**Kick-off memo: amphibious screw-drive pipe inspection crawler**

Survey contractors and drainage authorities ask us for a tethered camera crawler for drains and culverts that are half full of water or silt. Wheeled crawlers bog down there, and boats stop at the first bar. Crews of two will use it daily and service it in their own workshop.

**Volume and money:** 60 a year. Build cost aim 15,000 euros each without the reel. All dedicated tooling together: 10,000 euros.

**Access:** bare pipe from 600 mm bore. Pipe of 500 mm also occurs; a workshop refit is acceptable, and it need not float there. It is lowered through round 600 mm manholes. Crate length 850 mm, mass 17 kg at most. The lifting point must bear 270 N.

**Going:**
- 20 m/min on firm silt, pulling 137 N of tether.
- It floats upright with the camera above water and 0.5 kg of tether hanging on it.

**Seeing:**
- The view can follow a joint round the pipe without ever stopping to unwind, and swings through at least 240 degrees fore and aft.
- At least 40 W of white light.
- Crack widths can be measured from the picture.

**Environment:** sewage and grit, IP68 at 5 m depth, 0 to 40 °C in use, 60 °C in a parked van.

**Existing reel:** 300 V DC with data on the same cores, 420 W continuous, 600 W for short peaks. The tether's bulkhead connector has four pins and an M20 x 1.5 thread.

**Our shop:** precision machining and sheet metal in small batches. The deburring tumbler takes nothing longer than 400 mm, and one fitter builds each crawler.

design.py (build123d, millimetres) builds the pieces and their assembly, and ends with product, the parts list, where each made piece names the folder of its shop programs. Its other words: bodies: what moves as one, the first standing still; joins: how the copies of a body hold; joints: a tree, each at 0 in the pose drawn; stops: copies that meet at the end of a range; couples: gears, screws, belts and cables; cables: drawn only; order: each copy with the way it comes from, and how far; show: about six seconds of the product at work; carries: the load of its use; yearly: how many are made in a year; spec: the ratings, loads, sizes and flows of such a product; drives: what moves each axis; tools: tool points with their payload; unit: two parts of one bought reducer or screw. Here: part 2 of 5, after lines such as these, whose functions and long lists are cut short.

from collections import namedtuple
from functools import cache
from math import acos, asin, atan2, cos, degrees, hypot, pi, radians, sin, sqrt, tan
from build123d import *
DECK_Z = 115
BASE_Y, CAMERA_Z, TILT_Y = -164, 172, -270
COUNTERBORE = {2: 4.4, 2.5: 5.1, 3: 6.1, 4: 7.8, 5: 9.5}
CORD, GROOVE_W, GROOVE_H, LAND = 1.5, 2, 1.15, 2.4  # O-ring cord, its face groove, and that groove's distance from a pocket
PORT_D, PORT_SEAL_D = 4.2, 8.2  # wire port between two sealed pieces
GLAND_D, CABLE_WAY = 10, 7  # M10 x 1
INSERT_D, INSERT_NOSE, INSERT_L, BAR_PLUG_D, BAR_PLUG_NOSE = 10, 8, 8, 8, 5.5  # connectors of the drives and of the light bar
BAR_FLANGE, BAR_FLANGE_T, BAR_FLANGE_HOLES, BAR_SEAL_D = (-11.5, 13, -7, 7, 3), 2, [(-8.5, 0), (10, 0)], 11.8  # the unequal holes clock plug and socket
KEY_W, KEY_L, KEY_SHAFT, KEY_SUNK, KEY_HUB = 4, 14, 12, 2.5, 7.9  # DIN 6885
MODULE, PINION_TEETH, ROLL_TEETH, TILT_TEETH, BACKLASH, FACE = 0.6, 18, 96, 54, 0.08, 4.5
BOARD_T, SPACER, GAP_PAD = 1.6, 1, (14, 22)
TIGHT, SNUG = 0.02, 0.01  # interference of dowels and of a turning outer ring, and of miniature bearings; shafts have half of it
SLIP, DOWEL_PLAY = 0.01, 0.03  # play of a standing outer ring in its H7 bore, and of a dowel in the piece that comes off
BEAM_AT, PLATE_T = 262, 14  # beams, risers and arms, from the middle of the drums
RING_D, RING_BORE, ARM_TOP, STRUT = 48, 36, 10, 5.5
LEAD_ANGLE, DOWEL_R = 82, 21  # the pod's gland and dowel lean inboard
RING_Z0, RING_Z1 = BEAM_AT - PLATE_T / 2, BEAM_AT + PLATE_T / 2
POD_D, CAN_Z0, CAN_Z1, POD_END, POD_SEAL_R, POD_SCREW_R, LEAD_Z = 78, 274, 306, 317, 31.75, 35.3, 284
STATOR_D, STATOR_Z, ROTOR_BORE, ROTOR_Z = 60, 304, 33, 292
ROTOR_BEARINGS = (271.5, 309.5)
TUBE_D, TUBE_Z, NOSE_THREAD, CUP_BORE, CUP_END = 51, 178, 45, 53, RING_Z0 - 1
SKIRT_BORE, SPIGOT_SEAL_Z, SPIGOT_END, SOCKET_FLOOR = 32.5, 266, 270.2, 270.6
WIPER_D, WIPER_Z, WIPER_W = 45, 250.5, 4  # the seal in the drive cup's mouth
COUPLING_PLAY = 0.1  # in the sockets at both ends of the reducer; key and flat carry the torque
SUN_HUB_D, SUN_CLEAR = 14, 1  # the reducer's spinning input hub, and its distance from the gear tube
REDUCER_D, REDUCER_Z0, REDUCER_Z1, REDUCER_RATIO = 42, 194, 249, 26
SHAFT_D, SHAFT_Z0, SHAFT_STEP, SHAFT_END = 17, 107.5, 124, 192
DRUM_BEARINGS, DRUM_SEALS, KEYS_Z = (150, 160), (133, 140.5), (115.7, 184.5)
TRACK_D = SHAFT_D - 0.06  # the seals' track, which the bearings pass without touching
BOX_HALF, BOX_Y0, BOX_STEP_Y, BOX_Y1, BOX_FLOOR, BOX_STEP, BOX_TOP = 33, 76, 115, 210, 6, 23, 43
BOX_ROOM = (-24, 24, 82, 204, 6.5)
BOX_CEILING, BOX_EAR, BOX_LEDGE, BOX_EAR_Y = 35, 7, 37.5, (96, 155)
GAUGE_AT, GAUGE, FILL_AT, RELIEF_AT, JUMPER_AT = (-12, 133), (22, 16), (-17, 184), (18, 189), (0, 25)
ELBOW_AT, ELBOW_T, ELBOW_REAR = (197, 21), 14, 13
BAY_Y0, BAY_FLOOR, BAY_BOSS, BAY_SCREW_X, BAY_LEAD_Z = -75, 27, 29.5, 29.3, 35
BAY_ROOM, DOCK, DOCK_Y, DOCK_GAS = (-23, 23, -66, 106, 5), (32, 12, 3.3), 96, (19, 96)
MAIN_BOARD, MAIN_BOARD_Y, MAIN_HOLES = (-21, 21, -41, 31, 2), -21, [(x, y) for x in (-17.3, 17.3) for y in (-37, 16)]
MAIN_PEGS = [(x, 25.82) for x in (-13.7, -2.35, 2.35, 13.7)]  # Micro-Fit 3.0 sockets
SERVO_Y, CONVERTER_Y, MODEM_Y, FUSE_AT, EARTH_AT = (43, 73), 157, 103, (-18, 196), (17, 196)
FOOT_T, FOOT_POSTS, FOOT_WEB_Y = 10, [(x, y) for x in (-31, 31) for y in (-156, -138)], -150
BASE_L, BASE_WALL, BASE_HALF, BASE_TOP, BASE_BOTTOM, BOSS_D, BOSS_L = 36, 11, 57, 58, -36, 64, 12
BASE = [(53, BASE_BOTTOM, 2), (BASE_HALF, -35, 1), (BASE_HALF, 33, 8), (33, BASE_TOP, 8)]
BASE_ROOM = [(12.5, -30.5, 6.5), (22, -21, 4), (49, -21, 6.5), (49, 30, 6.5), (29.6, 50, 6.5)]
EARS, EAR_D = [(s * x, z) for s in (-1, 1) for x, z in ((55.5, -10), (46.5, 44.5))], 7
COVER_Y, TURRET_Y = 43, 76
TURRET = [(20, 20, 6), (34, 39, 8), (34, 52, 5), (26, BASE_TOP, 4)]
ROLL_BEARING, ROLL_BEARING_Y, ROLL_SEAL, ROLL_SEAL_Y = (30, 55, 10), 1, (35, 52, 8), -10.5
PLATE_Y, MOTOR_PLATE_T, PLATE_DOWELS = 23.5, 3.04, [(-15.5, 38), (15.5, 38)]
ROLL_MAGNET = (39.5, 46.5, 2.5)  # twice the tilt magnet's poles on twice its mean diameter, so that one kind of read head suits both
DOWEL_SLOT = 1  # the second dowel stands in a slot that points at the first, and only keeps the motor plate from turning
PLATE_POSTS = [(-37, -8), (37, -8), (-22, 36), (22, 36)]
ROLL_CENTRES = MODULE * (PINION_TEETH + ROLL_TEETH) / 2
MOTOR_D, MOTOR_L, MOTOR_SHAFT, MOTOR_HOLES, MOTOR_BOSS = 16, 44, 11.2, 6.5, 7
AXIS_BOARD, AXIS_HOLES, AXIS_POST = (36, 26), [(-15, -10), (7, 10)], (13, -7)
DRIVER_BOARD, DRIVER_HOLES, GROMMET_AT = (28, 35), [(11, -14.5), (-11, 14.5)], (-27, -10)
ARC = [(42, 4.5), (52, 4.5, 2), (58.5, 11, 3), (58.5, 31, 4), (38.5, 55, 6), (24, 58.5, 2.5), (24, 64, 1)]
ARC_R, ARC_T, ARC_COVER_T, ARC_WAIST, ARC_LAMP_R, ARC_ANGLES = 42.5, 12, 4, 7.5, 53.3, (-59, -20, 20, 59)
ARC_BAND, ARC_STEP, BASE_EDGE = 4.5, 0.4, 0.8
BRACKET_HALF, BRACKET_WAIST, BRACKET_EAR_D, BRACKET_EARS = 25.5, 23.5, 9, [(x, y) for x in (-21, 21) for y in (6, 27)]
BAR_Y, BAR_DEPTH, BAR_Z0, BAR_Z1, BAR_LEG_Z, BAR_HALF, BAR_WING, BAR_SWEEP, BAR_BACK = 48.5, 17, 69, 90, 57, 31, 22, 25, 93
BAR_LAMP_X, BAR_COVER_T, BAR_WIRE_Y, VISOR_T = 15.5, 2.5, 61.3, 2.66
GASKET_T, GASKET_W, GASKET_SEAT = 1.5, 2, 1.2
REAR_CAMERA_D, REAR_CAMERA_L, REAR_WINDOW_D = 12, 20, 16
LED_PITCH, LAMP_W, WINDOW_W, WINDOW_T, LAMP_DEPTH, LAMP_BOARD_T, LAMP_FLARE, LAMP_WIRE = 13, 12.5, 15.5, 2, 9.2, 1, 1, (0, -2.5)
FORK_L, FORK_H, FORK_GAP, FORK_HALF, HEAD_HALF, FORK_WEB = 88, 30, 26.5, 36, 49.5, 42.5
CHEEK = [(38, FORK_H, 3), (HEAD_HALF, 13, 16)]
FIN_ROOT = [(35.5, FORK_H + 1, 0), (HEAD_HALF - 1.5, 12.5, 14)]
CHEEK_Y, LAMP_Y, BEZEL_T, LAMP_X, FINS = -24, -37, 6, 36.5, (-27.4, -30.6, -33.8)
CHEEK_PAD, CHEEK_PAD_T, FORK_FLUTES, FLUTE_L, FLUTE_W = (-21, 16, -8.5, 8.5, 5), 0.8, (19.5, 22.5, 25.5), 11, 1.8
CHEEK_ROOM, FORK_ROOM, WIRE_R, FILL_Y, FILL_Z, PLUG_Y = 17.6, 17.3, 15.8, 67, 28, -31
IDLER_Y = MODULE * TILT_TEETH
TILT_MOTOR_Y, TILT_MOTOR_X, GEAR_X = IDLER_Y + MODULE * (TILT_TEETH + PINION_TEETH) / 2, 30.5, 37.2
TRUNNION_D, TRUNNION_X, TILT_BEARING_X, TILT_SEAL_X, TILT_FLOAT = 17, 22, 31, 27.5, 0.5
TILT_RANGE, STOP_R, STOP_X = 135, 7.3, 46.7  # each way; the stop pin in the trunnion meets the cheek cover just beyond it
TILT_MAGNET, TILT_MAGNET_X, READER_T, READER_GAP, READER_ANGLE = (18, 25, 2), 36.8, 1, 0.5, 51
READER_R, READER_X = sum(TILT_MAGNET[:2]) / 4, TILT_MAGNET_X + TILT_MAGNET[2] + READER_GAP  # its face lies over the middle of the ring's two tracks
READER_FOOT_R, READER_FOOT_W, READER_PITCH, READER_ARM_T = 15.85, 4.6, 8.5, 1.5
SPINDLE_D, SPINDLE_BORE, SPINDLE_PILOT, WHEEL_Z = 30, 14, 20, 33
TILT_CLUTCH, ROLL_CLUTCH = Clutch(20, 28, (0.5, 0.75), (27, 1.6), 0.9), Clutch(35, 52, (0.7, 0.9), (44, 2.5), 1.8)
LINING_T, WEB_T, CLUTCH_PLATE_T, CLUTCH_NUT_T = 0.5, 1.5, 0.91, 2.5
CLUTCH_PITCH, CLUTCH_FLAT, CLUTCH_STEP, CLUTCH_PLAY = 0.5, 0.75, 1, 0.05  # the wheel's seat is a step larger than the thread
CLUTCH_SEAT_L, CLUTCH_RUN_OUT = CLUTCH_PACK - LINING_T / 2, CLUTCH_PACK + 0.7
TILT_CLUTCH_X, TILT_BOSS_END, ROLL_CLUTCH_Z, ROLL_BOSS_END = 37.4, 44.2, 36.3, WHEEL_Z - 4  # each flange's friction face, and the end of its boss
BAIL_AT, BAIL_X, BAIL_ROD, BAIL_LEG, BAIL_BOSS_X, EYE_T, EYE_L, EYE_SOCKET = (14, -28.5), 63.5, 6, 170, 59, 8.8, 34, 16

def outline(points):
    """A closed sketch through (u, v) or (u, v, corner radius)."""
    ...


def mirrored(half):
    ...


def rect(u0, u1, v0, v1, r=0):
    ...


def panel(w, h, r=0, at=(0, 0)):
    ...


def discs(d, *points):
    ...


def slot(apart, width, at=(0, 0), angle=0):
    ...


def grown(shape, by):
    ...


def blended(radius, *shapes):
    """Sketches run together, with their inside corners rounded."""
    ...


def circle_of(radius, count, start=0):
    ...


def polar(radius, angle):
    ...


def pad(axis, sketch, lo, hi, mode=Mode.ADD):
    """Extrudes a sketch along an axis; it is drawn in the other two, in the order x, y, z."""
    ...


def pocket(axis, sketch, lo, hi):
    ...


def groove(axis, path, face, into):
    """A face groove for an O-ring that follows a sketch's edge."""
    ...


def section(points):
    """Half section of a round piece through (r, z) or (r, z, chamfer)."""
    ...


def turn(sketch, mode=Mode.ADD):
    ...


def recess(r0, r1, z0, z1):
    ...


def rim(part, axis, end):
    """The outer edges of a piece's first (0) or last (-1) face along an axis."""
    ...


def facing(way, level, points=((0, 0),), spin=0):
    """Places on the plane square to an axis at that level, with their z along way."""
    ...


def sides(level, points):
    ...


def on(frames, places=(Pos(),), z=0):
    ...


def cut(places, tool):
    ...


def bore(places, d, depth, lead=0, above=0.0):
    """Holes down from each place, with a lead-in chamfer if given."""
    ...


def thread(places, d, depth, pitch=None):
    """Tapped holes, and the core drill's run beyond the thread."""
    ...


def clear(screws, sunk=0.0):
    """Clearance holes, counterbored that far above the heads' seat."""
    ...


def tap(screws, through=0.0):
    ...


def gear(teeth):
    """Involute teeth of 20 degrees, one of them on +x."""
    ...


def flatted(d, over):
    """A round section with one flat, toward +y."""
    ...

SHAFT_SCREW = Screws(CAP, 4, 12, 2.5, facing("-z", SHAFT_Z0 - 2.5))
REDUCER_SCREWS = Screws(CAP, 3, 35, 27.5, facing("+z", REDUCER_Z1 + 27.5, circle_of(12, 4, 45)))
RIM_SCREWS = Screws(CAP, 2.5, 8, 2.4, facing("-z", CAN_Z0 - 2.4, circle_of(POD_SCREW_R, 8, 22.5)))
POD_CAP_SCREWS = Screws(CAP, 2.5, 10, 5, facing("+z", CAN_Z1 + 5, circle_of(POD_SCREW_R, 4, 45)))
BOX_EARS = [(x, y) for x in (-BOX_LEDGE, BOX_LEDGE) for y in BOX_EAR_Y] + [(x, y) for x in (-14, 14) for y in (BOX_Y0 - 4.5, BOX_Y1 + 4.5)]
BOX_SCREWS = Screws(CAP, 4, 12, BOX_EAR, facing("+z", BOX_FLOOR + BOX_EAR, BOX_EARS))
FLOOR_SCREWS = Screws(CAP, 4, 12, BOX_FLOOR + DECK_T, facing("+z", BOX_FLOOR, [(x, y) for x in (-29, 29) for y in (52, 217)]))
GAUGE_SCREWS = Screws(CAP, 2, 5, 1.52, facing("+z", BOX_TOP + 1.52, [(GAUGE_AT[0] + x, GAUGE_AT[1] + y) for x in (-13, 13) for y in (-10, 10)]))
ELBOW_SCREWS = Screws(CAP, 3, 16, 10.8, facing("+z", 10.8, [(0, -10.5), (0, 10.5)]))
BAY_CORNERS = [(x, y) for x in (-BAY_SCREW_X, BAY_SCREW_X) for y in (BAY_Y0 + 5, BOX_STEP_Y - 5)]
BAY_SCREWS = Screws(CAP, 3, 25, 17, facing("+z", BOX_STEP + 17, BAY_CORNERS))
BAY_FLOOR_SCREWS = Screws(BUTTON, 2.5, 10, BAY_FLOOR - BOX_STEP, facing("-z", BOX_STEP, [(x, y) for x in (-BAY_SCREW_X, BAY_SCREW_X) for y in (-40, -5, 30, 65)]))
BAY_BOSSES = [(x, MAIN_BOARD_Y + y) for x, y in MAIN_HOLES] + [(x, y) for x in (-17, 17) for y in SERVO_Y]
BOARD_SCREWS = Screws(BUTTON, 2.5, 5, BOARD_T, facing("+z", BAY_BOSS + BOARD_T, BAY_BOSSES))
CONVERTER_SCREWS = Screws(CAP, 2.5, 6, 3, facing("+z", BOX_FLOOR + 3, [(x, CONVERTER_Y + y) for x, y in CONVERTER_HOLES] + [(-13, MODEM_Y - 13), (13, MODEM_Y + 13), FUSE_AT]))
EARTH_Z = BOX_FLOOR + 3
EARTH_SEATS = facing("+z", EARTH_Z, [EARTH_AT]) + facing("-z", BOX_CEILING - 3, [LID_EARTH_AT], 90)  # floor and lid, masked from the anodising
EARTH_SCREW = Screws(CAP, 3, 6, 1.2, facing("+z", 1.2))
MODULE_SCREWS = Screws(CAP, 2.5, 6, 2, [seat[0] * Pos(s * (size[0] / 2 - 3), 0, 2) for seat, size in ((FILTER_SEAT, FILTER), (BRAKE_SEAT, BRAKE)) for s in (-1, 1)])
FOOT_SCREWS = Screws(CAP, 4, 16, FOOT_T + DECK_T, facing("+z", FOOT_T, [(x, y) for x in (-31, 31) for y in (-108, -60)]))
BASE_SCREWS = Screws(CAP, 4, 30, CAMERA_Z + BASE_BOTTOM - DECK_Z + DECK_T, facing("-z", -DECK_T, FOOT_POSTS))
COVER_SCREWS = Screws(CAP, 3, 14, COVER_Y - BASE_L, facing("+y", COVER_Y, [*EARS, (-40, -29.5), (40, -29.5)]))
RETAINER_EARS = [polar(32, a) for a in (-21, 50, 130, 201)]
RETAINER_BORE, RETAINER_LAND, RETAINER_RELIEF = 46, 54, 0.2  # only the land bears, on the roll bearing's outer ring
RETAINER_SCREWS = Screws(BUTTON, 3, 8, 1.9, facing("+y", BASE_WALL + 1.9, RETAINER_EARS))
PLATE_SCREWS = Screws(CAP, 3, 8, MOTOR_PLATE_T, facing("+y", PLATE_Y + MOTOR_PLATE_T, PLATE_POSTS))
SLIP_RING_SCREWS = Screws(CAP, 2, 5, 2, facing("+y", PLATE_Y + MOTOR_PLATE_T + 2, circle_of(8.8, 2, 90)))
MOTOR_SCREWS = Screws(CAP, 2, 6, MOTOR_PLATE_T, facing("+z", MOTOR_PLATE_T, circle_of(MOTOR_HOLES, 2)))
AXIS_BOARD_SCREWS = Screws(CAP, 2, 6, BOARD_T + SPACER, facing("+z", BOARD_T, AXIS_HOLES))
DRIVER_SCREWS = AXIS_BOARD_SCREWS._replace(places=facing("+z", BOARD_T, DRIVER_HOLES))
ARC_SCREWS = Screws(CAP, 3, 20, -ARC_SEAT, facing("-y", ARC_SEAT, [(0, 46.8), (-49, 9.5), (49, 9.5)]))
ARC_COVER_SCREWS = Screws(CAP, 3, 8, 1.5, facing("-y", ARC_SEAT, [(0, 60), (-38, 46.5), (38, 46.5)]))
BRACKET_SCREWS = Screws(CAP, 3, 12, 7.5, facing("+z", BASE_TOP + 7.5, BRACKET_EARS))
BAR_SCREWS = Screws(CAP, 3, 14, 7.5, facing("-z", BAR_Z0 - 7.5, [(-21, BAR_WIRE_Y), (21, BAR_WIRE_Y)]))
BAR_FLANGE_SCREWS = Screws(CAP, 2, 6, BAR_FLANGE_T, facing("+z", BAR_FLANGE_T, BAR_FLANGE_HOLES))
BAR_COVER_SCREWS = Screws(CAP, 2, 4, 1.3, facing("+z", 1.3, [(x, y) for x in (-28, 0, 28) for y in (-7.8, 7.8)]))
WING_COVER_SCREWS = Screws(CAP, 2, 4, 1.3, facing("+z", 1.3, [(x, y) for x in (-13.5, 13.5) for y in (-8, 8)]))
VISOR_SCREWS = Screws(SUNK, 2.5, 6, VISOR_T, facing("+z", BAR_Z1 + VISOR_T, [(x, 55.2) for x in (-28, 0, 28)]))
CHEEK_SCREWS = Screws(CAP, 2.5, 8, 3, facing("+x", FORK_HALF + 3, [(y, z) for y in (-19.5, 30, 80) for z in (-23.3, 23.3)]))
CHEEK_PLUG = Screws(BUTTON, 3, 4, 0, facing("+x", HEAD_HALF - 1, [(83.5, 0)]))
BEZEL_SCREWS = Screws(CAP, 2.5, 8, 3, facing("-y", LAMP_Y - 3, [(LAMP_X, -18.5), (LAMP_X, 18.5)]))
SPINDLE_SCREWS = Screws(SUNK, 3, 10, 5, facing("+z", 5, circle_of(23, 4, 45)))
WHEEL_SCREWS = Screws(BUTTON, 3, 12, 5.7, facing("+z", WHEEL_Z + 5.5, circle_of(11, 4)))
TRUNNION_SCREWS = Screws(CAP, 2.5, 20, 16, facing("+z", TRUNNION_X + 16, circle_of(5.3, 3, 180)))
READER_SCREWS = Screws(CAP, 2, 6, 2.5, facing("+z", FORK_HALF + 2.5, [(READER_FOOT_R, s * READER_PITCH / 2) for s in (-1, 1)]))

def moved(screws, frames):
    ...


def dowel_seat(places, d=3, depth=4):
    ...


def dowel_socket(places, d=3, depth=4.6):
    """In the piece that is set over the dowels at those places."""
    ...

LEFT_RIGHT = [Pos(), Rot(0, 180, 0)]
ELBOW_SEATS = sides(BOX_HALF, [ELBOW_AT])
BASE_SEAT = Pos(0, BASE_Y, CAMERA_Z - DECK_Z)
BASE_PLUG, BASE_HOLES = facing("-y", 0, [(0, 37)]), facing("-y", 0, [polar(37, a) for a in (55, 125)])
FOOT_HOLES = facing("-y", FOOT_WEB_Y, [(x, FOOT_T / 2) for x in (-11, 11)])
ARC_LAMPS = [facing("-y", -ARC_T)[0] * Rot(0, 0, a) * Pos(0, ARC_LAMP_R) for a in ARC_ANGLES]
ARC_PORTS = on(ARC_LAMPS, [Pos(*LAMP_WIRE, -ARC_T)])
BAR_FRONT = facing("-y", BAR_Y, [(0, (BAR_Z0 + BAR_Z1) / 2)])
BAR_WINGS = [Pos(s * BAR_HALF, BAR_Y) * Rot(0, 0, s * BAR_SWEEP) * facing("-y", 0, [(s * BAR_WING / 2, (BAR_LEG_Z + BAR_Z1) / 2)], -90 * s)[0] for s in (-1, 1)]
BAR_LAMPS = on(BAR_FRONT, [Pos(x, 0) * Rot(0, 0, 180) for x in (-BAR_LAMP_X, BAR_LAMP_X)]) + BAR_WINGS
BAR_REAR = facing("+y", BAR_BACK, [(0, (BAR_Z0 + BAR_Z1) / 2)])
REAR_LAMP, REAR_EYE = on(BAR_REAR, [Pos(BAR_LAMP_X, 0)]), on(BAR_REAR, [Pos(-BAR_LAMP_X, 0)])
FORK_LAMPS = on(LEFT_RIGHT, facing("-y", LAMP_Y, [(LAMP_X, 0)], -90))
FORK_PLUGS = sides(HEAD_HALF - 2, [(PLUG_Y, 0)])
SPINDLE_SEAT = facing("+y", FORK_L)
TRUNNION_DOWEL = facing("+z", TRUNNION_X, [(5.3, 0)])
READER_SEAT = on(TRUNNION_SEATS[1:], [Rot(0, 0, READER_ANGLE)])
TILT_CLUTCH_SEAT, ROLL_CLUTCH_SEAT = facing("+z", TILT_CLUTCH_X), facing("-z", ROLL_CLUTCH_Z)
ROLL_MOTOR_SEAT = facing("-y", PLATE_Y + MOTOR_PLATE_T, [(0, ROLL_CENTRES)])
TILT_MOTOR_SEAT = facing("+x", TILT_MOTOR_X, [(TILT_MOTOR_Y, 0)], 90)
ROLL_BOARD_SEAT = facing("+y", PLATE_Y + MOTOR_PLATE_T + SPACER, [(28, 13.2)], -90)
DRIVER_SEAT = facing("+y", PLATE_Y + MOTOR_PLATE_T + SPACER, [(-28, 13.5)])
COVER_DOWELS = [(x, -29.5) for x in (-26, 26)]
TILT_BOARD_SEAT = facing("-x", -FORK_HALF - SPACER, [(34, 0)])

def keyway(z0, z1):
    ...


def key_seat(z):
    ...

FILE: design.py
@cache
def make_drum_shaft():
    r, collar, small = SHAFT_D / 2 + TIGHT / 4, DRUM_BEARINGS[1] + 10, KEY_SHAFT / 2
    with BuildPart() as shaft:
        turn(section([(0, SHAFT_Z0), (small - 0.01, SHAFT_Z0, 0.5), (small - 0.01, SHAFT_STEP), (TRACK_D / 2, SHAFT_STEP, 0.8), (TRACK_D / 2, DRUM_BEARINGS[0]), (r, DRUM_BEARINGS[0]), (r, collar),
                      (11, collar, 0.3), (11, SHAFT_END, 0.5), (small + COUPLING_PLAY / 2, SHAFT_END, 0.5), (small + COUPLING_PLAY / 2, collar + 3), (0, collar + 3)]))
        recess(7.4, r, SHAFT_STEP + 2, SHAFT_STEP + 2 + GROOVE_W)
        recess(8.1, r, DRUM_BEARINGS[0] - 1.1, DRUM_BEARINGS[0])  # DIN 471
        recess(0, KEY_HUB + 0.4, collar + 3.5, collar + 6.5)
        keyway(collar + 6, SHAFT_END)
        key_seat(KEYS_Z[0])
        tap(SHAFT_SCREW)
    return shaft.part


# ================ Drum drives
@cache
def make_bearing_nose():
    front, land, end, seat = DRUM_SEALS[0] - 1, TUBE_Z + 5, TUBE_Z + 14, DRUM_BEARINGS[0]
    with BuildPart() as nose:
        turn(section([(15, front, 0.6), (22, front, 1), (22, TUBE_Z - 8), (TUBE_D / 2, TUBE_Z - 8, 1), (TUBE_D / 2, TUBE_Z), (23.485, TUBE_Z), (23.485, land - 0.2, 0.3), (NOSE_THREAD / 2, land - 0.2), (NOSE_THREAD / 2, end, 0.7),
                      (17.5 + SLIP / 2, end, 0.6), (17.5 + SLIP / 2, seat), (15, seat), (15, seat - 1.5), (13, seat - 1.5), (13, DRUM_SEALS[1] + 7), (15, DRUM_SEALS[1] + 7)]))
        recess(22.35, TUBE_D / 2, TUBE_Z + 1.2, TUBE_Z + 1.2 + GROOVE_W)
        recess(21.6, TUBE_D / 2, land - 0.2, land + 1.8)
        recess(0, 18.5, seat + 20, seat + 21.6)  # DIN 472
        bore(facing("-z", front, circle_of(18.5, 2)), 3.2, 4)  # for a pin spanner
    return nose.part


@cache
def make_gear_tube():
    r, nose, land, seat = RING_BORE / 2 - 0.02, SKIRT_BORE / 2 - 0.02, TUBE_Z + 5, REDUCER_D / 2 + 0.01
    way = SUN_HUB_D / 2 + SUN_CLEAR  # only the reducer's case bears on the floor
    with BuildPart() as tube:
        turn(section([(23.5, TUBE_Z, 0.5), (TUBE_D / 2, TUBE_Z, 0.3), (TUBE_D / 2, WIPER_Z, 0.3), (WIPER_D / 2, WIPER_Z), (WIPER_D / 2, RING_Z0, 0.4), (r, RING_Z0), (r, BEAM_AT - 0.2, 0.4), (nose, BEAM_AT - 0.2), (nose, SPIGOT_END, 0.5),
                      (way, SPIGOT_END), (way, REDUCER_Z1), (seat, REDUCER_Z1), (seat, land + 14, 0.5), (22.7, land + 14), (22.7, land + 11), (NOSE_THREAD / 2, land + 11), (NOSE_THREAD / 2, land), (23.5, land)]))
        recess(23.5, TUBE_D / 2, land + 17, REDUCER_Z1 - 3)
        recess(SKIRT_BORE / 2 - GROOVE_H, r, SPIGOT_SEAL_Z - GROOVE_W / 2, SPIGOT_SEAL_Z + GROOVE_W / 2)
        clear(REDUCER_SCREWS)
    return tube.part


@cache
def make_pod_plate():
    seat, r, skirt = ROTOR_BEARINGS[0], POD_D / 2, RING_BORE / 2 - 0.02  # the tube's spigot seals radially in the skirt and stays off its floor, so that the screws clamp the arm's ring
    with BuildPart() as plate:
        turn(section([(SKIRT_BORE / 2, BEAM_AT + 0.2, 0.6), (skirt, BEAM_AT + 0.2, 0.4), (skirt, RING_Z1), (r, RING_Z1, 0.5), (r, CAN_Z0, 0.3), (STATOR_D / 2 - 0.04, CAN_Z0), (STATOR_D / 2 - 0.04, seat + 5, 0.5),
                      (8 + SLIP / 2, seat + 5, 0.3), (8 + SLIP / 2, seat), (6.5, seat), (6.5, SOCKET_FLOOR), (SKIRT_BORE / 2, SOCKET_FLOOR)]))
        groove("z", discs(2 * POD_SEAL_R), CAN_Z0, -1)
        bore(facing("-z", RING_Z1, [(DOWEL_R, 0)]), 3.1, 4.5)
        clear(REDUCER_SCREWS)
        clear(RIM_SCREWS, 3)
    return plate.part


LEAD_SEAT = facing("+x", POD_D / 2 - 1.7, [(0, LEAD_Z)])


@cache
def make_pod_can():
    r, inner = POD_D / 2, STATOR_D / 2
    with BuildPart() as can:
        turn(section([(inner, CAN_Z0, 0.5), (r, CAN_Z0, 0.3), (r, CAN_Z1, 0.3), (inner + 0.28, CAN_Z1), (inner + 0.28, CAN_Z1 + 1.5, 0.3), (inner - 1.3, CAN_Z1 + 1.5), (inner - 1.3, STATOR_Z), (inner, STATOR_Z)]))
        for z in range(LEAD_Z + 9, CAN_Z1 - 2, 3):
            recess(r - 1.2, r, z, z + 1.5)  # cooling fins
        bore(on(LEAD_SEAT, z=3), 15, 3)
        bore(LEAD_SEAT, GLAND_D, 9)
        tap(RIM_SCREWS)
        tap(POD_CAP_SCREWS)
    return can.part


@cache
def make_pod_cap():
    seat, r = ROTOR_BEARINGS[1], POD_D / 2
    with BuildPart() as cap:
        turn(section([(STATOR_D / 2 + 0.3, CAN_Z1, 0.2), (r, CAN_Z1, 0.3), (r, POD_END, 2), (0, POD_END), (0, seat + 5.7), (8.015, seat + 5.7), (8.015, seat, 0.3), (STATOR_D / 2 + 0.3, seat)]))
        recess(r - 1.2, r, CAN_Z1 + 2, CAN_Z1 + 3.5)
        recess(11, 27, seat, seat + 5)
        groove("z", discs(2 * POD_SEAL_R + 1), CAN_Z1, 1)
        for angle in range(45, 360, 90):
            pocket("z", slot(6, 6.6, polar(POD_SCREW_R + 3, angle), angle), CAN_Z1 + POD_CAP_SCREWS.grip, POD_END)
        clear(POD_CAP_SCREWS)
    return cap.part


@cache
def make_rotor_shaft():
    front, rear, tip, hub, journal = ROTOR_BEARINGS[0] + 5, ROTOR_BEARINGS[1], REDUCER_Z1 - 8, ROTOR_BORE / 2 - 0.02, 4 + SNUG / 4
    with BuildPart() as shaft:
        turn(section([(0, tip), (4 - COUPLING_PLAY / 2, tip, 0.5), (4 - COUPLING_PLAY / 2, front - 6), (journal, front - 5.5), (journal, front), (5.2, front), (5.2, front + 3.5), (8, front + 5), (8, ROTOR_Z - 1.5), (hub + 1, ROTOR_Z - 1.5), (hub + 1, ROTOR_Z), (hub, ROTOR_Z), (hub, ROTOR_Z + 14, 0.5),
                      (5.2, ROTOR_Z + 14), (5.2, rear), (journal, rear), (journal, rear + 4.8, 0.4), (0, rear + 4.8)]))
        pocket("z", rect(-5, 5, 3.02 - COUPLING_PLAY / 2, 5), tip, REDUCER_Z1 + 1)
    return shaft.part


# ================ Rear housing, bay and camera foot
def eared(body, more=()):
    """With its ears, and the ledge that joins those of each side."""
    tabs = [slot(8, 10, (x - 4 * x / abs(x), y)) if abs(x) > BOX_HALF else slot(8, 10, (x, y + (4 if y < BOX_Y0 else -4)), 90) for x, y in [*BOX_EARS, *more]]
    return blended(3.3, body, rect(-BOX_LEDGE, BOX_LEDGE, *BOX_EAR_Y), *tabs)


BOX_SEAL = grown(rect(*BOX_ROOM), LAND)
BAY_SEAL = grown(rect(*BAY_ROOM), LAND - 0.2)
DOCK_WAY = panel(*DOCK, (0, DOCK_Y)) + discs(2.8, DOCK_GAS)  # for the bay's connector, and for the gas charge beside it
DOCK_SEAL = panel(DOCK[0] + 13, DOCK[1] + 2 * LAND, 5, (0, DOCK_Y))


def fill_port(places, wall):
    bore(places, 12, wall)  # M12 x 1
    bore(places, 14.4, GROOVE_H)


@cache
def make_housing():
    x0, x1, y0, y1, r = BOX_ROOM
    plan = rect(-BOX_HALF, BOX_HALF, BOX_Y0, BOX_Y1, 3)
    with BuildPart() as housing:
        pad("z", plan, BOX_FLOOR, BOX_TOP)
        chamfer(rim(housing, Axis.Z, -1), 1)
        pocket("z", rect(-BOX_HALF, BOX_HALF, BOX_Y0, BOX_STEP_Y), BOX_STEP, BOX_TOP)
        pad("z", eared(plan), BOX_FLOOR, BOX_FLOOR + BOX_EAR)
        pocket("z", rect(*BOX_ROOM), BOX_FLOOR, BOX_STEP - 4)
        pocket("z", rect(x0, x1, BOX_STEP_Y + 6, y1, r), BOX_FLOOR, BOX_CEILING - 3)
        pocket("z", rect(x0, x1, BOX_STEP_Y + 6, FILL_AT[1] - 12, r), BOX_FLOOR, BOX_CEILING)
        pocket("z", DOCK_WAY, BOX_FLOOR, BOX_STEP)
        groove("z", DOCK_SEAL, BOX_STEP, -1)
        pocket("z", panel(*GAUGE, 3.3, GAUGE_AT), BOX_TOP - WINDOW_T, BOX_TOP)
        pocket("z", panel(GAUGE[0] - 5, GAUGE[1] - 5, 3.3, GAUGE_AT), BOX_CEILING, BOX_TOP)
        fill_port(facing("+z", BOX_TOP, [FILL_AT]), 12)
        bore(facing("+z", BOX_TOP, [RELIEF_AT]), GLAND_D, 12)
        bore(facing("+y", BOX_Y1, [JUMPER_AT]), GLAND_D, 7)
        bore(ELBOW_SEATS, INSERT_D + 0.1, 12, 0.3)
        clear(BOX_SCREWS)
        for screws in (GAUGE_SCREWS, moved(ELBOW_SCREWS, ELBOW_SEATS), BAY_SCREWS, MODULE_SCREWS, moved(EARTH_SCREW, EARTH_SEATS[1:])):
            tap(screws)
    return housing.part


@cache
def make_housing_floor():
    with BuildPart() as floor:
        pad("z", eared(rect(-BOX_HALF - 1, BOX_HALF + 1, 46, 223, 5), [(x, sum(BOX_EAR_Y) / 2) for x in (-BOX_LEDGE, BOX_LEDGE)]), 0, BOX_FLOOR)
        pad("z", discs(9, EARTH_AT), BOX_FLOOR, EARTH_Z)
        groove("z", BOX_SEAL, BOX_FLOOR, -1)
        clear(FLOOR_SCREWS)
        tap(BOX_SCREWS)
        tap(CONVERTER_SCREWS)
        tap(moved(EARTH_SCREW, EARTH_SEATS[:1]))
    return floor.part


@cache
def make_gauge_frame():
    with BuildPart() as frame:
        pad("z", panel(GAUGE[0] + 11, GAUGE[1] + 11, 3, GAUGE_AT) - panel(GAUGE[0] - 4, GAUGE[1] - 4, 2, GAUGE_AT), BOX_TOP, BOX_TOP + GAUGE_SCREWS.grip)
        clear(GAUGE_SCREWS)
    return frame.part


@cache
def make_gauge_window():
    with BuildPart() as window:
        pad("z", panel(GAUGE[0] - 0.5, GAUGE[1] - 0.5, 3.3), 0, WINDOW_T)
    return window.part


ELBOW_SEAL_D = INSERT_D + 3.5
ELBOW_GLAND = facing("+x", ELBOW_REAR, [(0, ELBOW_T / 2)])


@cache
def make_elbow():
    with BuildPart() as elbow:
        pad("z", outline([(-9, -8, 3), (-3.5, -14.5, 3), (4, -14.5, 3), (ELBOW_REAR, -8, 2), (ELBOW_REAR, 8, 2), (4, 14.5, 3), (-3.5, 14.5, 3), (-9, 8, 3)]), 0, ELBOW_T)
        bore(facing("-z", 0), CABLE_WAY, ELBOW_T - 3)
        bore(facing("-z", 0), INSERT_D + 0.1, 2.5)  # the plug's insert
        groove("z", discs(ELBOW_SEAL_D), 0, 1)
        bore(ELBOW_GLAND, GLAND_D, 6)
        bore(ELBOW_GLAND, GLAND_D - 1, 8)
        bore(ELBOW_GLAND, CABLE_WAY, ELBOW_REAR)
        clear(ELBOW_SCREWS, 4)
    return elbow.part


BAY_PLAN = rect(-BOX_HALF, BOX_HALF, BAY_Y0, BOX_STEP_Y - 0.3, 2)
BAY_SOCKET, DOCK_SEAT = facing("-y", BAY_Y0, [(0, BAY_LEAD_Z)]), facing("+z", BOX_STEP, [(0, DOCK_Y)])


@cache
def make_bay():
    with BuildPart() as bay:
        pad("z", BAY_PLAN, BAY_FLOOR, BOX_TOP)
        chamfer(rim(bay, Axis.Z, -1), 1)
        for x, y in BAY_CORNERS:
            pocket("z", panel(14, 14, 3.3, (x + 3.7 * x / abs(x), y + 3.7 * y / abs(y))), BOX_STEP + BAY_SCREWS.grip, BOX_TOP)
        pocket("z", rect(*BAY_ROOM), BAY_FLOOR, BOX_TOP - 2.5)
        groove("z", BAY_SEAL, BAY_FLOOR, 1)
        bore(BAY_SOCKET, GLAND_D, 10)
        clear(BAY_SCREWS)
        tap(BAY_FLOOR_SCREWS)
    return bay.part


@cache
def make_bay_floor():
    with BuildPart() as floor:
        pad("z", BAY_PLAN, BOX_STEP, BAY_FLOOR)
        pad("z", discs(6, *BAY_BOSSES), BAY_FLOOR, BAY_BOSS)
        for y in SERVO_Y:
            pad("z", panel(*GAP_PAD, 1, (0, y)), BAY_FLOOR, BAY_BOSS - SPACER)  # takes a drive's heat
        pocket("z", DOCK_WAY, BOX_STEP, BAY_FLOOR)
        clear(BAY_SCREWS)
        clear(BAY_FLOOR_SCREWS)
        tap(BOARD_SCREWS)
    return floor.part


@cache
def make_foot():
    with BuildPart() as foot:
        pad("z", outline(mirrored([(37, -54, 5), (37, -162, 6), (22, -162, 3), (20, FOOT_WEB_Y, 6.5)])), 0, FOOT_T)
        pad("z", discs(11, *FOOT_POSTS), FOOT_T, CAMERA_Z + BASE_BOTTOM - DECK_Z)
        for x in (-30, 30):
            pad("z", rect(x - 6, x + 6, -98, BAY_Y0 + 10, 1.5), FOOT_T, 34)
        pocket("z", rect(-37, 37, BAY_Y0 - 0.3, -54), BOX_STEP, 34)
        pocket("z", rect(-16, 16, -138, -64, 6.5), 0, FOOT_T)
        thread(FOOT_HOLES, 4, 7)
        clear(FOOT_SCREWS)
        clear(BASE_SCREWS)
        tap(BAY_SCREWS)
    return foot.part


@cache
def make_main_board():
    with BuildPart() as board:
        pad("z", rect(*MAIN_BOARD) - discs(2.7, *MAIN_HOLES) - discs(3, *MAIN_PEGS), 0, BOARD_T)
    return board.part


@cache
def make_axis_board():
    with BuildPart() as board:
        pad("z", panel(*AXIS_BOARD, 1.5) - discs(2.2, *AXIS_HOLES), 0, BOARD_T)
    return board.part


@cache
def make_lamp_driver():
    with BuildPart() as board:
        pad("z", panel(*DRIVER_BOARD, 1.5) - discs(2.2, *DRIVER_HOLES), 0, BOARD_T)
    return board.part


# ================ Lamps
def lamp_seat(places):
    """The stepped pocket of a twin lamp: its window lies on an O-ring, flush with the face."""
    with BuildPart(mode=Mode.PRIVATE) as tool:
        pad("z", slot(LED_PITCH, WINDOW_W), -WINDOW_T - 0.78, 0)
        pad("z", slot(LED_PITCH, LAMP_W), -LAMP_DEPTH, 0)
    cut(places, tool.part)


def lamp_opening(places, depth):
    with BuildPart(mode=Mode.PRIVATE) as tool:
        pad("z", slot(LED_PITCH, LAMP_W), -1, depth)
        extrude(Plane.XY.offset(depth - LAMP_FLARE) * slot(LED_PITCH, LAMP_W), amount=LAMP_FLARE, taper=-45)
    cut(places, tool.part)


@cache
def make_lamp_board():
    with BuildPart() as board:
        pad("z", slot(LED_PITCH, LAMP_W - 0.5) - discs(1.8, LAMP_WIRE), 0, LAMP_BOARD_T)
    return board.part


# ================ Camera base
BASE_PLAN = outline(mirrored(BASE))
BASE_SEAL = grown(outline(mirrored(BASE_ROOM)), LAND)
LINK_Z = 11
BASE_GLAND, BASE_RELIEF, BAR_SOCKET = facing("+y", COVER_Y, [(0, LINK_Z)]), facing("+y", COVER_Y, [(-38, -10)]), facing("+z", BASE_TOP, [(0, BAR_WIRE_Y)])
PLINTH, PLINTH_L = [(BAIL_BOSS_X, BASE_BOTTOM, 1.5), (BAIL_BOSS_X, -24.5, 2), (BASE_HALF, -20.5, 7), (BASE_HALF, -18)], 20
ARC_PADS = [(s * (BASE_HALF - 1.5), z) for s in (-1, 1) for z in (13, 26)]
BAIL_SEATS = sides(BAIL_BOSS_X, [BAIL_AT])


def base_with_ears():
    return blended(2.5, BASE_PLAN, discs(EAR_D, *EARS))


@cache
def make_base():
    with BuildPart() as base:
        pad("y", BASE_PLAN, 0, BASE_L)
        pad("y", base_with_ears(), BASE_L - 13, BASE_L)
        pad("y", outline(mirrored(PLINTH)), 0, PLINTH_L)
        pad("y", blended(2.5, BASE_PLAN, discs(6, *ARC_PADS)), 0, 3)
        chamfer(rim(base, Axis.Y, 0), BASE_EDGE)
        pad("y", discs(BOSS_D), -BOSS_L, 0)
        chamfer(rim(base, Axis.Y, 0), 1)
        pocket("y", outline(mirrored(BASE_ROOM)), BASE_WALL, BASE_L)
        pad("y", discs(7, *PLATE_POSTS), BASE_WALL, PLATE_Y)
        for post, dowel in zip(PLATE_POSTS[2:], PLATE_DOWELS):
            apart = Vector(post) - Vector(dowel)
            pad("y", slot(apart.length, 7, tuple(Vector(dowel) + apart / 2)[:2], degrees(atan2(apart.Y, apart.X))), BASE_WALL, PLATE_Y)
        groove("y", BASE_SEAL, BASE_L, -1)
        bore(facing("+y", BASE_WALL), ROLL_BEARING[1] + SLIP, BASE_WALL - ROLL_BEARING_Y, 0.4)
        bore(facing("+y", ROLL_BEARING_Y), ROLL_SEAL[1], ROLL_BEARING_Y - ROLL_SEAL_Y, 0.4)  # shaft seal, on a shoulder against the gas charge
        bore(facing("+y", 0), 39.5, BOSS_L)
        dowel_seat(facing("+y", PLATE_Y, PLATE_DOWELS), depth=5)
        bore(ARC_PORTS, PORT_D, BASE_WALL + 0.5)
        bore(facing("+y", BASE_L, COVER_DOWELS), 3 - TIGHT, 6)
        thread(BAIL_SEATS, 5, 10.5)
        thread(BASE_PLUG + BASE_HOLES, 3, 5)
        for screws in (COVER_SCREWS, RETAINER_SCREWS, PLATE_SCREWS, ARC_SCREWS, BRACKET_SCREWS, moved(BASE_SCREWS, [BASE_SEAT.inverse()])):
            tap(screws)
    return base.part


def bar_port(places, depth):
    """For the light bar's plug or socket: a plain hole, the O-ring's seat under its flange, and the blind threads that clamp and clock it."""
    bore(places, BAR_PLUG_D, depth)
    bore(places, BAR_SEAL_D, GROOVE_H)
    tap(moved(BAR_FLANGE_SCREWS, places))

@cache
def make_base_cover():
    with BuildPart() as cover:
        pad("y", base_with_ears(), BASE_L, COVER_Y)
        pad("y", outline(mirrored(TURRET)), COVER_Y, TURRET_Y)
        pocket("y", outline(mirrored([(18, 24, 5), (29, 39, 5), (28, 50, 5)])), BASE_L, TURRET_Y - 2.5)
        for s in (-1, 1):
            pocket("y", panel(38, 32, 5, (s * 28, 14)), BASE_L, BASE_L + 3.5)  # room for the boards' leads
        bar_port(BAR_SOCKET, 9)
        bore(BASE_GLAND + BASE_RELIEF, GLAND_D, COVER_Y - BASE_L)
        bore(facing("-y", BASE_L, COVER_DOWELS), 3.1, 4.5)
        clear(COVER_SCREWS)
    return cover.part


@cache
def make_retainer():
    with BuildPart() as ring:
        pad("y", blended(2, discs(58.5), discs(7.4, *RETAINER_EARS)) - discs(RETAINER_BORE), BASE_WALL + RETAINER_RELIEF, BASE_WALL + RETAINER_SCREWS.grip)
        pad("y", discs(RETAINER_LAND) - discs(RETAINER_BORE), BASE_WALL, BASE_WALL + RETAINER_RELIEF)
        clear(RETAINER_SCREWS)
    return ring.part


@cache
def make_motor_plate():
    with BuildPart() as plate:
        pad("y", outline(mirrored([(43, -17, 3), (43, 26, 5), (27, 43, 3)])), PLATE_Y, PLATE_Y + MOTOR_PLATE_T)
        pocket("y", discs(12.8) + discs(MOTOR_BOSS + DOWEL_PLAY, (0, ROLL_CENTRES)) + discs(6, GROMMET_AT), PLATE_Y, PLATE_Y + MOTOR_PLATE_T)
        pocket("y", discs(3 + DOWEL_PLAY, PLATE_DOWELS[0]) + slot(DOWEL_SLOT, 3 + DOWEL_PLAY, PLATE_DOWELS[1]), PLATE_Y, PLATE_Y + MOTOR_PLATE_T)
        clear(PLATE_SCREWS)
        clear(moved(MOTOR_SCREWS, ROLL_MOTOR_SEAT))
        tap(SLIP_RING_SCREWS)
        tap(moved(AXIS_BOARD_SCREWS, ROLL_BOARD_SEAT))
        tap(moved(DRIVER_SCREWS, DRIVER_SEAT))
    return plate.part


def arc_plan():
    return outline(mirrored(ARC)) - discs(2 * ARC_R)


@cache
def make_arc():
    with BuildPart() as arc:
        pad("y", arc_plan(), -ARC_T, -ARC_BAND)
        pad("y", grown(outline(mirrored(ARC)), -ARC_STEP) - discs(2 * ARC_R), -ARC_BAND, 0)
        lamp_seat(ARC_LAMPS)
        bore(on(ARC_PORTS, z=4), PORT_D, 4)
        bore(on(ARC_PORTS, z=GROOVE_H), PORT_SEAL_D, GROOVE_H)
        clear(ARC_SCREWS)
        tap(ARC_COVER_SCREWS)
    return arc.part


@cache
def make_arc_cover():
    with BuildPart() as cover:
        pad("y", arc_plan(), -ARC_T - ARC_COVER_T, -ARC_T)
        with BuildPart(mode=Mode.PRIVATE) as eyes:
            pad("z", discs(LAMP_W, (-LED_PITCH / 2, 0), (LED_PITCH / 2, 0)) + panel(LED_PITCH, ARC_WAIST), 0, ARC_COVER_T)
        cut(ARC_LAMPS, eyes.part)
        clear(ARC_SCREWS, 3)
        clear(ARC_COVER_SCREWS, 3)
    return cover.part


BAR_PLUG = facing("-z", BAR_Z0, [(0, BAR_WIRE_Y)])  # it seals radially in its socket, whatever the step between base and cover


@cache
def make_bar_bracket():
    step, front = BAR_Y - 12, BRACKET_EARS[0][1] - 2.5
    block = rect(-BRACKET_HALF, BRACKET_HALF, step, BAR_WIRE_Y + 10.5, 2)
    with BuildPart() as bracket:
        pad("z", block, BASE_TOP, BAR_Z0)
        pad("z", blended(3.3, block, rect(-BRACKET_WAIST, BRACKET_WAIST, front, step + 3), discs(BRACKET_EAR_D, *BRACKET_EARS)), BASE_TOP, BASE_TOP + BRACKET_SCREWS.grip)
        pocket("z", rect(-15, 15, 8, BAR_Y - 17, 3.3), BASE_TOP, BAR_Z0)
        pocket("z", Pos(0, BAR_WIRE_Y) * grown(rect(*BAR_FLANGE), 0.5), BASE_TOP, BAR_Z0)  # room for the flanges of plug and socket
        clear(BRACKET_SCREWS)
        clear(BAR_SCREWS, 4)
    return bracket.part


def bar_point(along, behind):
    """A point of the light bar's plan, from the inner front corner of its left wing."""
    u, v = polar(1, BAR_SWEEP)
    return BAR_HALF + along * u - behind * v, BAR_Y + along * v + behind * u


def bar_plan():
    return outline(mirrored([(BAR_HALF, BAR_Y), (*bar_point(BAR_WING, 0), 1), (*bar_point(BAR_WING, BAR_DEPTH), 2), (BAR_HALF - BAR_DEPTH * tan(radians(BAR_SWEEP / 2)), BAR_Y + BAR_DEPTH, 7)]))


BAR_DROPS = [(s * x, y) for s in (-1, 1) for x, y in ((BAR_LAMP_X, BAR_WIRE_Y), bar_point(BAR_WING / 2 + LAMP_WIRE[1], BAR_WIRE_Y - BAR_Y))]


def bar_channel(wider=0.0):
    """The wire channel under the visor"""
    bend = (BAR_HALF - (BAR_WIRE_Y - BAR_Y) * tan(radians(BAR_SWEEP / 2)), BAR_WIRE_Y)
    with BuildSketch(mode=Mode.PRIVATE) as sketch:
        with BuildLine() as path:
            FilletPolyline(BAR_DROPS[1], (-bend[0], bend[1]), bend, BAR_DROPS[3], radius=6)
        SlotArc(path.wire(), 3.6 + 2 * wider)
    return sketch.sketch


@cache
def make_light_bar():
    with BuildPart() as bar:
        pad("z", bar_plan(), BAR_LEG_Z, BAR_Z1)
        pocket("z", rect(-29, 29, BAR_Y - 1, BAR_Y + 30), BAR_LEG_Z, BAR_Z0)
        pad("z", blended(3.3, bar_plan(), rect(-BAR_HALF, BAR_HALF, BAR_Y + 1, BAR_BACK)), BAR_Z0, BAR_Z1)
        lamp_seat(BAR_LAMPS + REAR_LAMP)
        bore(REAR_EYE, REAR_WINDOW_D + 0.4, WINDOW_T + 0.78)
        bore(REAR_EYE, REAR_CAMERA_D + 0.1, REAR_CAMERA_L + WINDOW_T + 2.5)
        bore(on(REAR_LAMP + REAR_EYE, [Pos(*LAMP_WIRE)]), PORT_D, BAR_BACK - BAR_WIRE_Y)
        pocket("z", bar_channel(GASKET_W + 0.9), BAR_Z1 - GASKET_SEAT, BAR_Z1)
        pocket("z", bar_channel(), BAR_Z1 - 3, BAR_Z1)
        bore(on(BAR_LAMPS, [Pos(*LAMP_WIRE)]), 3.2, BAR_WIRE_Y - BAR_Y + 0.8)
        bore(facing("+z", BAR_Z1, BAR_DROPS[::2]), 3.4, 12.5)
        bore(facing("+z", BAR_Z1, BAR_DROPS[1::2]), 3.4, 19)
        bore(facing("+z", BAR_Z1, [(0, BAR_WIRE_Y)]), 3.4, BAR_Z1 - BAR_Z0)
        bar_port(BAR_PLUG, 5.5)
        for screws in (moved(BAR_COVER_SCREWS, BAR_FRONT + BAR_REAR), moved(WING_COVER_SCREWS, BAR_WINGS), BAR_SCREWS, VISOR_SCREWS):
            tap(screws)
    return bar.part


@cache
def make_bar_cover():
    with BuildPart() as cover:
        pad("z", panel(2 * BAR_HALF, BAR_Z1 - BAR_Z0, 1.5), 0, BAR_COVER_T)
        lamp_opening([Pos(-BAR_LAMP_X, 0), Pos(BAR_LAMP_X, 0)], BAR_COVER_T)
        for x in (-BAR_LAMP_X, BAR_LAMP_X):
            for apart in (-4.6, 4.6):
                pocket("z", slot(2.5, 5, (x + apart, (BAR_Z0 - BAR_Z1) / 2 - 0.7)), 0, BAR_COVER_T)
        clear(BAR_COVER_SCREWS, 2)
    return cover.part


@cache
def make_rear_bezel():
    with BuildPart() as bezel:
        pad("z", panel(2 * BAR_HALF, BAR_Z1 - BAR_Z0, 1.5), 0, BAR_COVER_T)
        lamp_opening([Pos(BAR_LAMP_X, 0)], BAR_COVER_T)
        pocket("z", discs(REAR_CAMERA_D + 0.5, (-BAR_LAMP_X, 0)), 0, BAR_COVER_T)
        clear(BAR_COVER_SCREWS, 2)
    return bezel.part


@cache
def make_wing_cover():
    with BuildPart() as cover:
        pad("z", panel(BAR_Z1 - BAR_LEG_Z, BAR_WING - 0.2, 2.5), 0, BAR_COVER_T)
        lamp_opening([Pos()], BAR_COVER_T)
        clear(WING_COVER_SCREWS, 2)
    return cover.part


@cache
def make_bar_gasket():
    with BuildPart() as gasket:
        pad("z", bar_channel(GASKET_W) - bar_channel(), 0, GASKET_T)
    return gasket.part


@cache
def make_visor():
    with BuildPart() as visor:
        pad("z", outline(mirrored([(48, BAR_Y - BAR_COVER_T - 1, 3), (*bar_point(BAR_WING + 0.5, 0), 3), (*bar_point(BAR_WING + 0.5, BAR_DEPTH), 2), (27, BAR_Y + BAR_DEPTH, 7)])), BAR_Z1, BAR_Z1 + VISOR_T)
        clear(VISOR_SCREWS)
    return visor.part


# ================ Roll and tilt
@cache
def make_spindle():
    step, end = ROLL_BEARING_Y + BASE_Y - TILT_Y - FORK_L, WHEEL_Z - 0.2
    with BuildPart() as spindle:
        turn(section([(SPINDLE_BORE / 2, -2, 0.5), (SPINDLE_PILOT / 2 - 0.02, -2, 0.4), (SPINDLE_PILOT / 2 - 0.02, 0), (28, 0, 0.3), (28, SPINDLE_SCREWS.grip, 0.3), (17.5, SPINDLE_SCREWS.grip), (17.5, step, 0.8),
                      ((SPINDLE_D - SLIP) / 2, step), ((SPINDLE_D - SLIP) / 2, end, 0.6), (SPINDLE_BORE / 2, end, 0.5)]))
        clear(SPINDLE_SCREWS)
        tap(WHEEL_SCREWS)
    return spindle.part


@cache
def make_slip_ring_coupling():  # tight in the spindle and on the rotor; its flats let the gas charge through to the base
    with BuildPart() as coupling:
        pad("z", (discs(SPINDLE_BORE + 0.6) & panel(20, 10.5)) - discs(4.5), 0, 3)
    return coupling.part


def clutch_boss(clutch, seat, flange, length):
    """A clutch's flange, the seat of its wheel, and a thread with two flats for the plate."""
    r, land, outer = clutch.thread / 2, (clutch.thread + CLUTCH_STEP - CLUTCH_PLAY) / 2, clutch.outer / 2
    with BuildPart(mode=Mode.PRIVATE) as boss:
        turn(section([(0, -flange), (outer, -flange), (outer, 0), (land, 0), (land, CLUTCH_SEAT_L, 0.2), (r, CLUTCH_SEAT_L), (r, length, 0.3), (0, length)]))
        pocket("z", discs(clutch.outer) - panel(clutch.outer, clutch.thread - 2 * CLUTCH_FLAT), CLUTCH_SEAT_L, length)
    add(seat[0] * boss.part)


def slipping_wheel(clutch, teeth, z, web):
    """Recessed from both sides, to a web that starts at that level."""
    with BuildPart() as wheel:
        pad("z", gear(teeth), z, z + FACE)
        recess(0, clutch.outer / 2 + 0.3, z, web)
        recess(0, clutch.outer / 2 + 0.3, web + WEB_T, z + FACE)
        recess(0, (clutch.thread + CLUTCH_STEP) / 2, z, z + FACE)
    return wheel.part


@cache
def make_roll_wheel():
    return slipping_wheel(ROLL_CLUTCH, ROLL_TEETH, WHEEL_Z, ROLL_CLUTCH_Z - LINING_T - WEB_T)


@cache
def make_tilt_wheel():
    return slipping_wheel(TILT_CLUTCH, TILT_TEETH, GEAR_X, TILT_CLUTCH_X + LINING_T)


@cache
def make_roll_hub():
    top = WHEEL_Z + FACE
    with BuildPart() as hub:
        clutch_boss(ROLL_CLUTCH, ROLL_CLUTCH_SEAT, top - ROLL_CLUTCH_Z, ROLL_CLUTCH_Z - ROLL_BOSS_END)
        pad("z", discs(ROLL_MAGNET[0] - 0.1), top, top + 1)  # the magnet's pilot
        bore(facing("-z", ROLL_BOSS_END), SPINDLE_D + 0.04, WHEEL_Z - ROLL_BOSS_END, 0.3)
        recess(0, SPINDLE_BORE / 2, WHEEL_Z, top + 1)
        clear(WHEEL_SCREWS)
    return hub.part


@cache
def make_lining(clutch):
    with BuildPart() as lining:
        pad("z", discs(clutch.outer) - discs(clutch.thread + CLUTCH_STEP + 0.2), 0, LINING_T)
    return lining.part


@cache
def make_clutch_plate(clutch):
    with BuildPart() as plate:
        pad("z", discs(clutch.outer), 0, CLUTCH_PLATE_T)
        pocket("z", discs(clutch.thread + 0.3) & panel(clutch.outer, clutch.thread - 2 * CLUTCH_FLAT + 0.2), 0, CLUTCH_PLATE_T)
    return plate.part


def spanner_holes(clutch):
    return facing("+z", CLUTCH_NUT_T, circle_of((clutch.thread + clutch.nut[0]) / 4, 2))


@cache
def make_clutch_nut(clutch):
    r, outer = clutch.thread / 2, clutch.nut[0] / 2
    with BuildPart() as nut:
        turn(section([(r, 0), (outer, 0), (outer, CLUTCH_NUT_T, 0.2), (r, CLUTCH_NUT_T)]))
        bore(spanner_holes(clutch), clutch.nut[1], CLUTCH_NUT_T)
    return nut.part


@cache
def make_pinion():
    with BuildPart() as pinion:
        pad("z", gear(PINION_TEETH) - flatted(3.04, 2.54), 0, FACE)
    return pinion.part


@cache
def make_idler():
    with BuildPart() as idler:
        pad("z", gear(TILT_TEETH), GEAR_X, GEAR_X + FACE)
        pad("z", discs(10), FORK_HALF + 0.1, GEAR_X + FACE + 0.5)
        recess(0, 2.05, FORK_HALF, HEAD_HALF)
    return idler.part


def trunnion(collar_end):
    r = TRUNNION_D / 2
    turn(section([(0, TRUNNION_X), (r - 0.02, TRUNNION_X, 0.3), (r - 0.02, TILT_BEARING_X - 0.6), (r + TIGHT / 4, TILT_BEARING_X - 0.1), (r + TIGHT / 4, FORK_HALF), (9.75, FORK_HALF), (9.75, collar_end), (0, collar_end)]))
    recess(r - 0.78, r, TRUNNION_X + 1.1, TRUNNION_X + 2.6)
    dowel_socket(TRUNNION_DOWEL, 2.5, 3.8)


STOP_PIN, STOP_PIN_L = facing("+z", STOP_X, [(STOP_R, 0)]), 8


@cache
def make_gear_trunnion():
    with BuildPart() as stub:
        trunnion(TILT_CLUTCH_X - 1)
        clutch_boss(TILT_CLUTCH, TILT_CLUTCH_SEAT, 1, TILT_BOSS_END - TILT_CLUTCH_X)
        clear(TRUNNION_SCREWS, 7)
        bore(STOP_PIN, 3 - TIGHT, STOP_PIN_L + 1)
    return stub.part


@cache
def make_wire_trunnion():
    with BuildPart() as stub:
        trunnion(TILT_MAGNET_X)
        pad("z", discs(TILT_MAGNET[0] - 0.05), TILT_MAGNET_X, TRUNNION_X + TRUNNION_SCREWS.grip)  # the magnet's seat
        recess(0, 2.6, TRUNNION_X, HEAD_HALF)
        clear(TRUNNION_SCREWS)
    return stub.part


@cache
def make_reader_bracket():  # reaches over the tilt magnet and holds the read head face to face with it
    under, half, back = READER_X + READER_T, READER_PITCH / 2 - COUNTERBORE[READER_SCREWS.d] / 2, READER_FOOT_R + READER_FOOT_W / 2
    with BuildPart() as bracket:
        pad("z", slot(READER_PITCH, READER_FOOT_W, (READER_FOOT_R, 0), 90), FORK_HALF, FORK_HALF + READER_SCREWS.grip)
        pad("z", rect(back - READER_FOOT_W, back, -half, half), FORK_HALF, under)
        pad("z", outline([(back, -half), (back, half), (back - READER_FOOT_W, half), (READER_R, 3.2), (READER_R - 2.2, 3.2, 0.8), (READER_R - 2.2, -3.2, 0.8), (READER_R, -3.2), (back - READER_FOOT_W, -half)]), under, under + READER_ARM_T)
        clear(READER_SCREWS)
    return bracket.part


def cheek_plan(inner):
    """Section of a cheek, from x = inner outward."""
    return outline([(inner, FORK_H), *CHEEK, *[(x, -z, r) for x, z, r in reversed(CHEEK)], (inner, -FORK_H)])


def cheek_room(by=0.0):
    r = CHEEK_ROOM + by
    return discs(2 * r) + outline([(0, -r), (FORK_L - 6.4 + by, -r, 5 + by), (FORK_L - 6.4 + by, r, 5 + by), (0, r)])


CHEEK_SEAL = cheek_room(1.8)
SPINDLE_SEAL_D = SPINDLE_PILOT + 5.5


@cache
def make_fork():
    with BuildSketch(mode=Mode.PRIVATE) as wire_way:
        with BuildLine() as path:
            CenterArc((0, 0), WIRE_R, 90, 90)
            Line((0, WIRE_R), (TILT_MOTOR_Y - 4, WIRE_R))
        SlotArc(path.wire(), 2.6)
    with BuildPart(mode=Mode.PRIVATE) as lamp_end:
        pad("y", cheek_plan(FORK_GAP), LAMP_Y, CHEEK_Y - 0.2)
        for y in FINS:
            pocket("y", outline([(HEAD_HALF + 1, FORK_H + 1), *FIN_ROOT, *[(x, -z, r) for x, z, r in reversed(FIN_ROOT)], (HEAD_HALF + 1, -FORK_H - 1)]), y - 0.8, y + 0.8)
    with BuildPart(mode=Mode.PRIVATE) as scoop:
        extrude(Plane.XY.offset(FORK_H - 5.5) * rect(-20.5, 20.5, FORK_WEB - 12, FORK_WEB, 3), amount=5.5, taper=-45)
    with BuildPart() as fork:
        pad("z", rect(-FORK_HALF, FORK_HALF, CHEEK_Y - 1, FORK_L) - rect(-FORK_GAP, FORK_GAP, LAMP_Y - 10, FORK_WEB, 5), -FORK_H, FORK_H)
        add([side * lamp_end.part for side in LEFT_RIGHT])
        cut(LEFT_RIGHT, scoop.part)
        pocket("x", rect(49.5, FORK_L - 8, -FORK_ROOM, FORK_ROOM, 6.5), -FORK_HALF, FORK_HALF - 9)
        bore(facing("-x", -FORK_HALF, [(TILT_MOTOR_Y, 0)]), MOTOR_D + 0.5, FORK_HALF + TILT_MOTOR_X)
        bore(facing("+x", FORK_HALF, [(TILT_MOTOR_Y, 0)]), MOTOR_BOSS + DOWEL_PLAY, 6)
        bore(facing("+x", FORK_HALF, [(72, 7)]), 5.5, 10)
        bore(facing("+x", FORK_HALF, [(IDLER_Y, 0)]), 4 - TIGHT, 6)
        for s in (-1, 1):
            groove("x", CHEEK_SEAL, s * FORK_HALF, -s)
            pocket("x", wire_way.sketch, *sorted((s * FORK_HALF, s * (FORK_HALF - 2.5))))
        for seat, deeper in zip(sides(FORK_HALF, [(0, 0)]), (0, TILT_FLOAT)):  # the bearing on the wires' side floats on a spring washer
            bore([seat], 26 + SLIP, FORK_HALF - TILT_BEARING_X + deeper, 0.3)
        bore(sides(FORK_HALF, [(0, 0)]), 23, FORK_HALF - TILT_SEAL_X)  # shaft seal, on a shoulder against the gas charge
        bore(sides(FORK_HALF, [(0, 0)]), TRUNNION_D + 1.5, FORK_HALF - FORK_GAP)
        bore(sides(FORK_HALF, [(-WIRE_R, 0)]), 2.4, 5.6)
        lamp_seat(FORK_LAMPS)
        bore(on(FORK_LAMPS, [Pos(*LAMP_WIRE)]), 7.2, LAMP_DEPTH + 1.5)
        bore(on(FORK_LAMPS, [Pos(0, -4.7)]), 2.4, -WIRE_R - LAMP_Y + 0.6)
        bore(on(FORK_PLUGS, z=3), 10.5, 3)
        bore(FORK_PLUGS, 4, 5.5)
        bore(SPINDLE_SEAT, SPINDLE_PILOT, 2.3, 0.3)
        bore(SPINDLE_SEAT, SPINDLE_BORE, 9)
        groove("y", discs(SPINDLE_SEAL_D), FORK_L, -1)
        pocket("z", panel(34, 33, 9, (0, FILL_Y)), FILL_Z, FORK_H)
        fill_port(facing("+z", FILL_Z, [(0, FILL_Y)]), FILL_Z - FORK_ROOM + 1)
        for x in (s * x for s in (-1, 1) for x in FORK_FLUTES):
            pocket("z", slot(2 * FLUTE_L - FLUTE_W, FLUTE_W, (x, FORK_L), 90), FORK_H - 1, FORK_H)
        clear(moved(MOTOR_SCREWS, TILT_MOTOR_SEAT), 3)
        for screws in (moved(CHEEK_SCREWS, LEFT_RIGHT), moved(BEZEL_SCREWS, LEFT_RIGHT), moved(SPINDLE_SCREWS, SPINDLE_SEAT), moved(AXIS_BOARD_SCREWS, TILT_BOARD_SEAT), moved(READER_SCREWS, READER_SEAT)):
            tap(screws)
    return fork.part


@cache
def make_cheek_cover():
    with BuildSketch(mode=Mode.PRIVATE) as stop_way:
        with BuildLine() as path:
            CenterArc((0, 0), STOP_R, -TILT_RANGE, 2 * TILT_RANGE)
        SlotArc(path.wire(), 4)
        Circle(STOP_R - 1.6)
    with BuildPart() as cover:
        pad("y", cheek_plan(FORK_HALF), CHEEK_Y, FORK_L)
        chamfer(rim(cover, Axis.X, 0), 0.5)
        pad("x", rect(*CHEEK_PAD), HEAD_HALF - 1, HEAD_HALF + CHEEK_PAD_T)
        chamfer(rim(cover, Axis.X, -1), 0.6)
        pocket("x", cheek_room(), FORK_HALF, GEAR_X + FACE + 0.6)
        pocket("x", discs(TILT_CLUTCH.nut[0] + 1.2), FORK_HALF, TILT_BOSS_END + 0.4)
        pocket("x", rect(0, IDLER_Y - 6, -10, 10, 5) + rect(IDLER_Y + 4, FORK_L - 12, -10, 10, 5), FORK_HALF, HEAD_HALF - 3.9)
        pocket("x", stop_way.sketch, FORK_HALF, STOP_X + 0.4)
        bore(on(CHEEK_PLUG.places, z=1), COUNTERBORE[3], 1)
        tap(CHEEK_PLUG)
        clear(CHEEK_SCREWS, 9)
    return cover.part
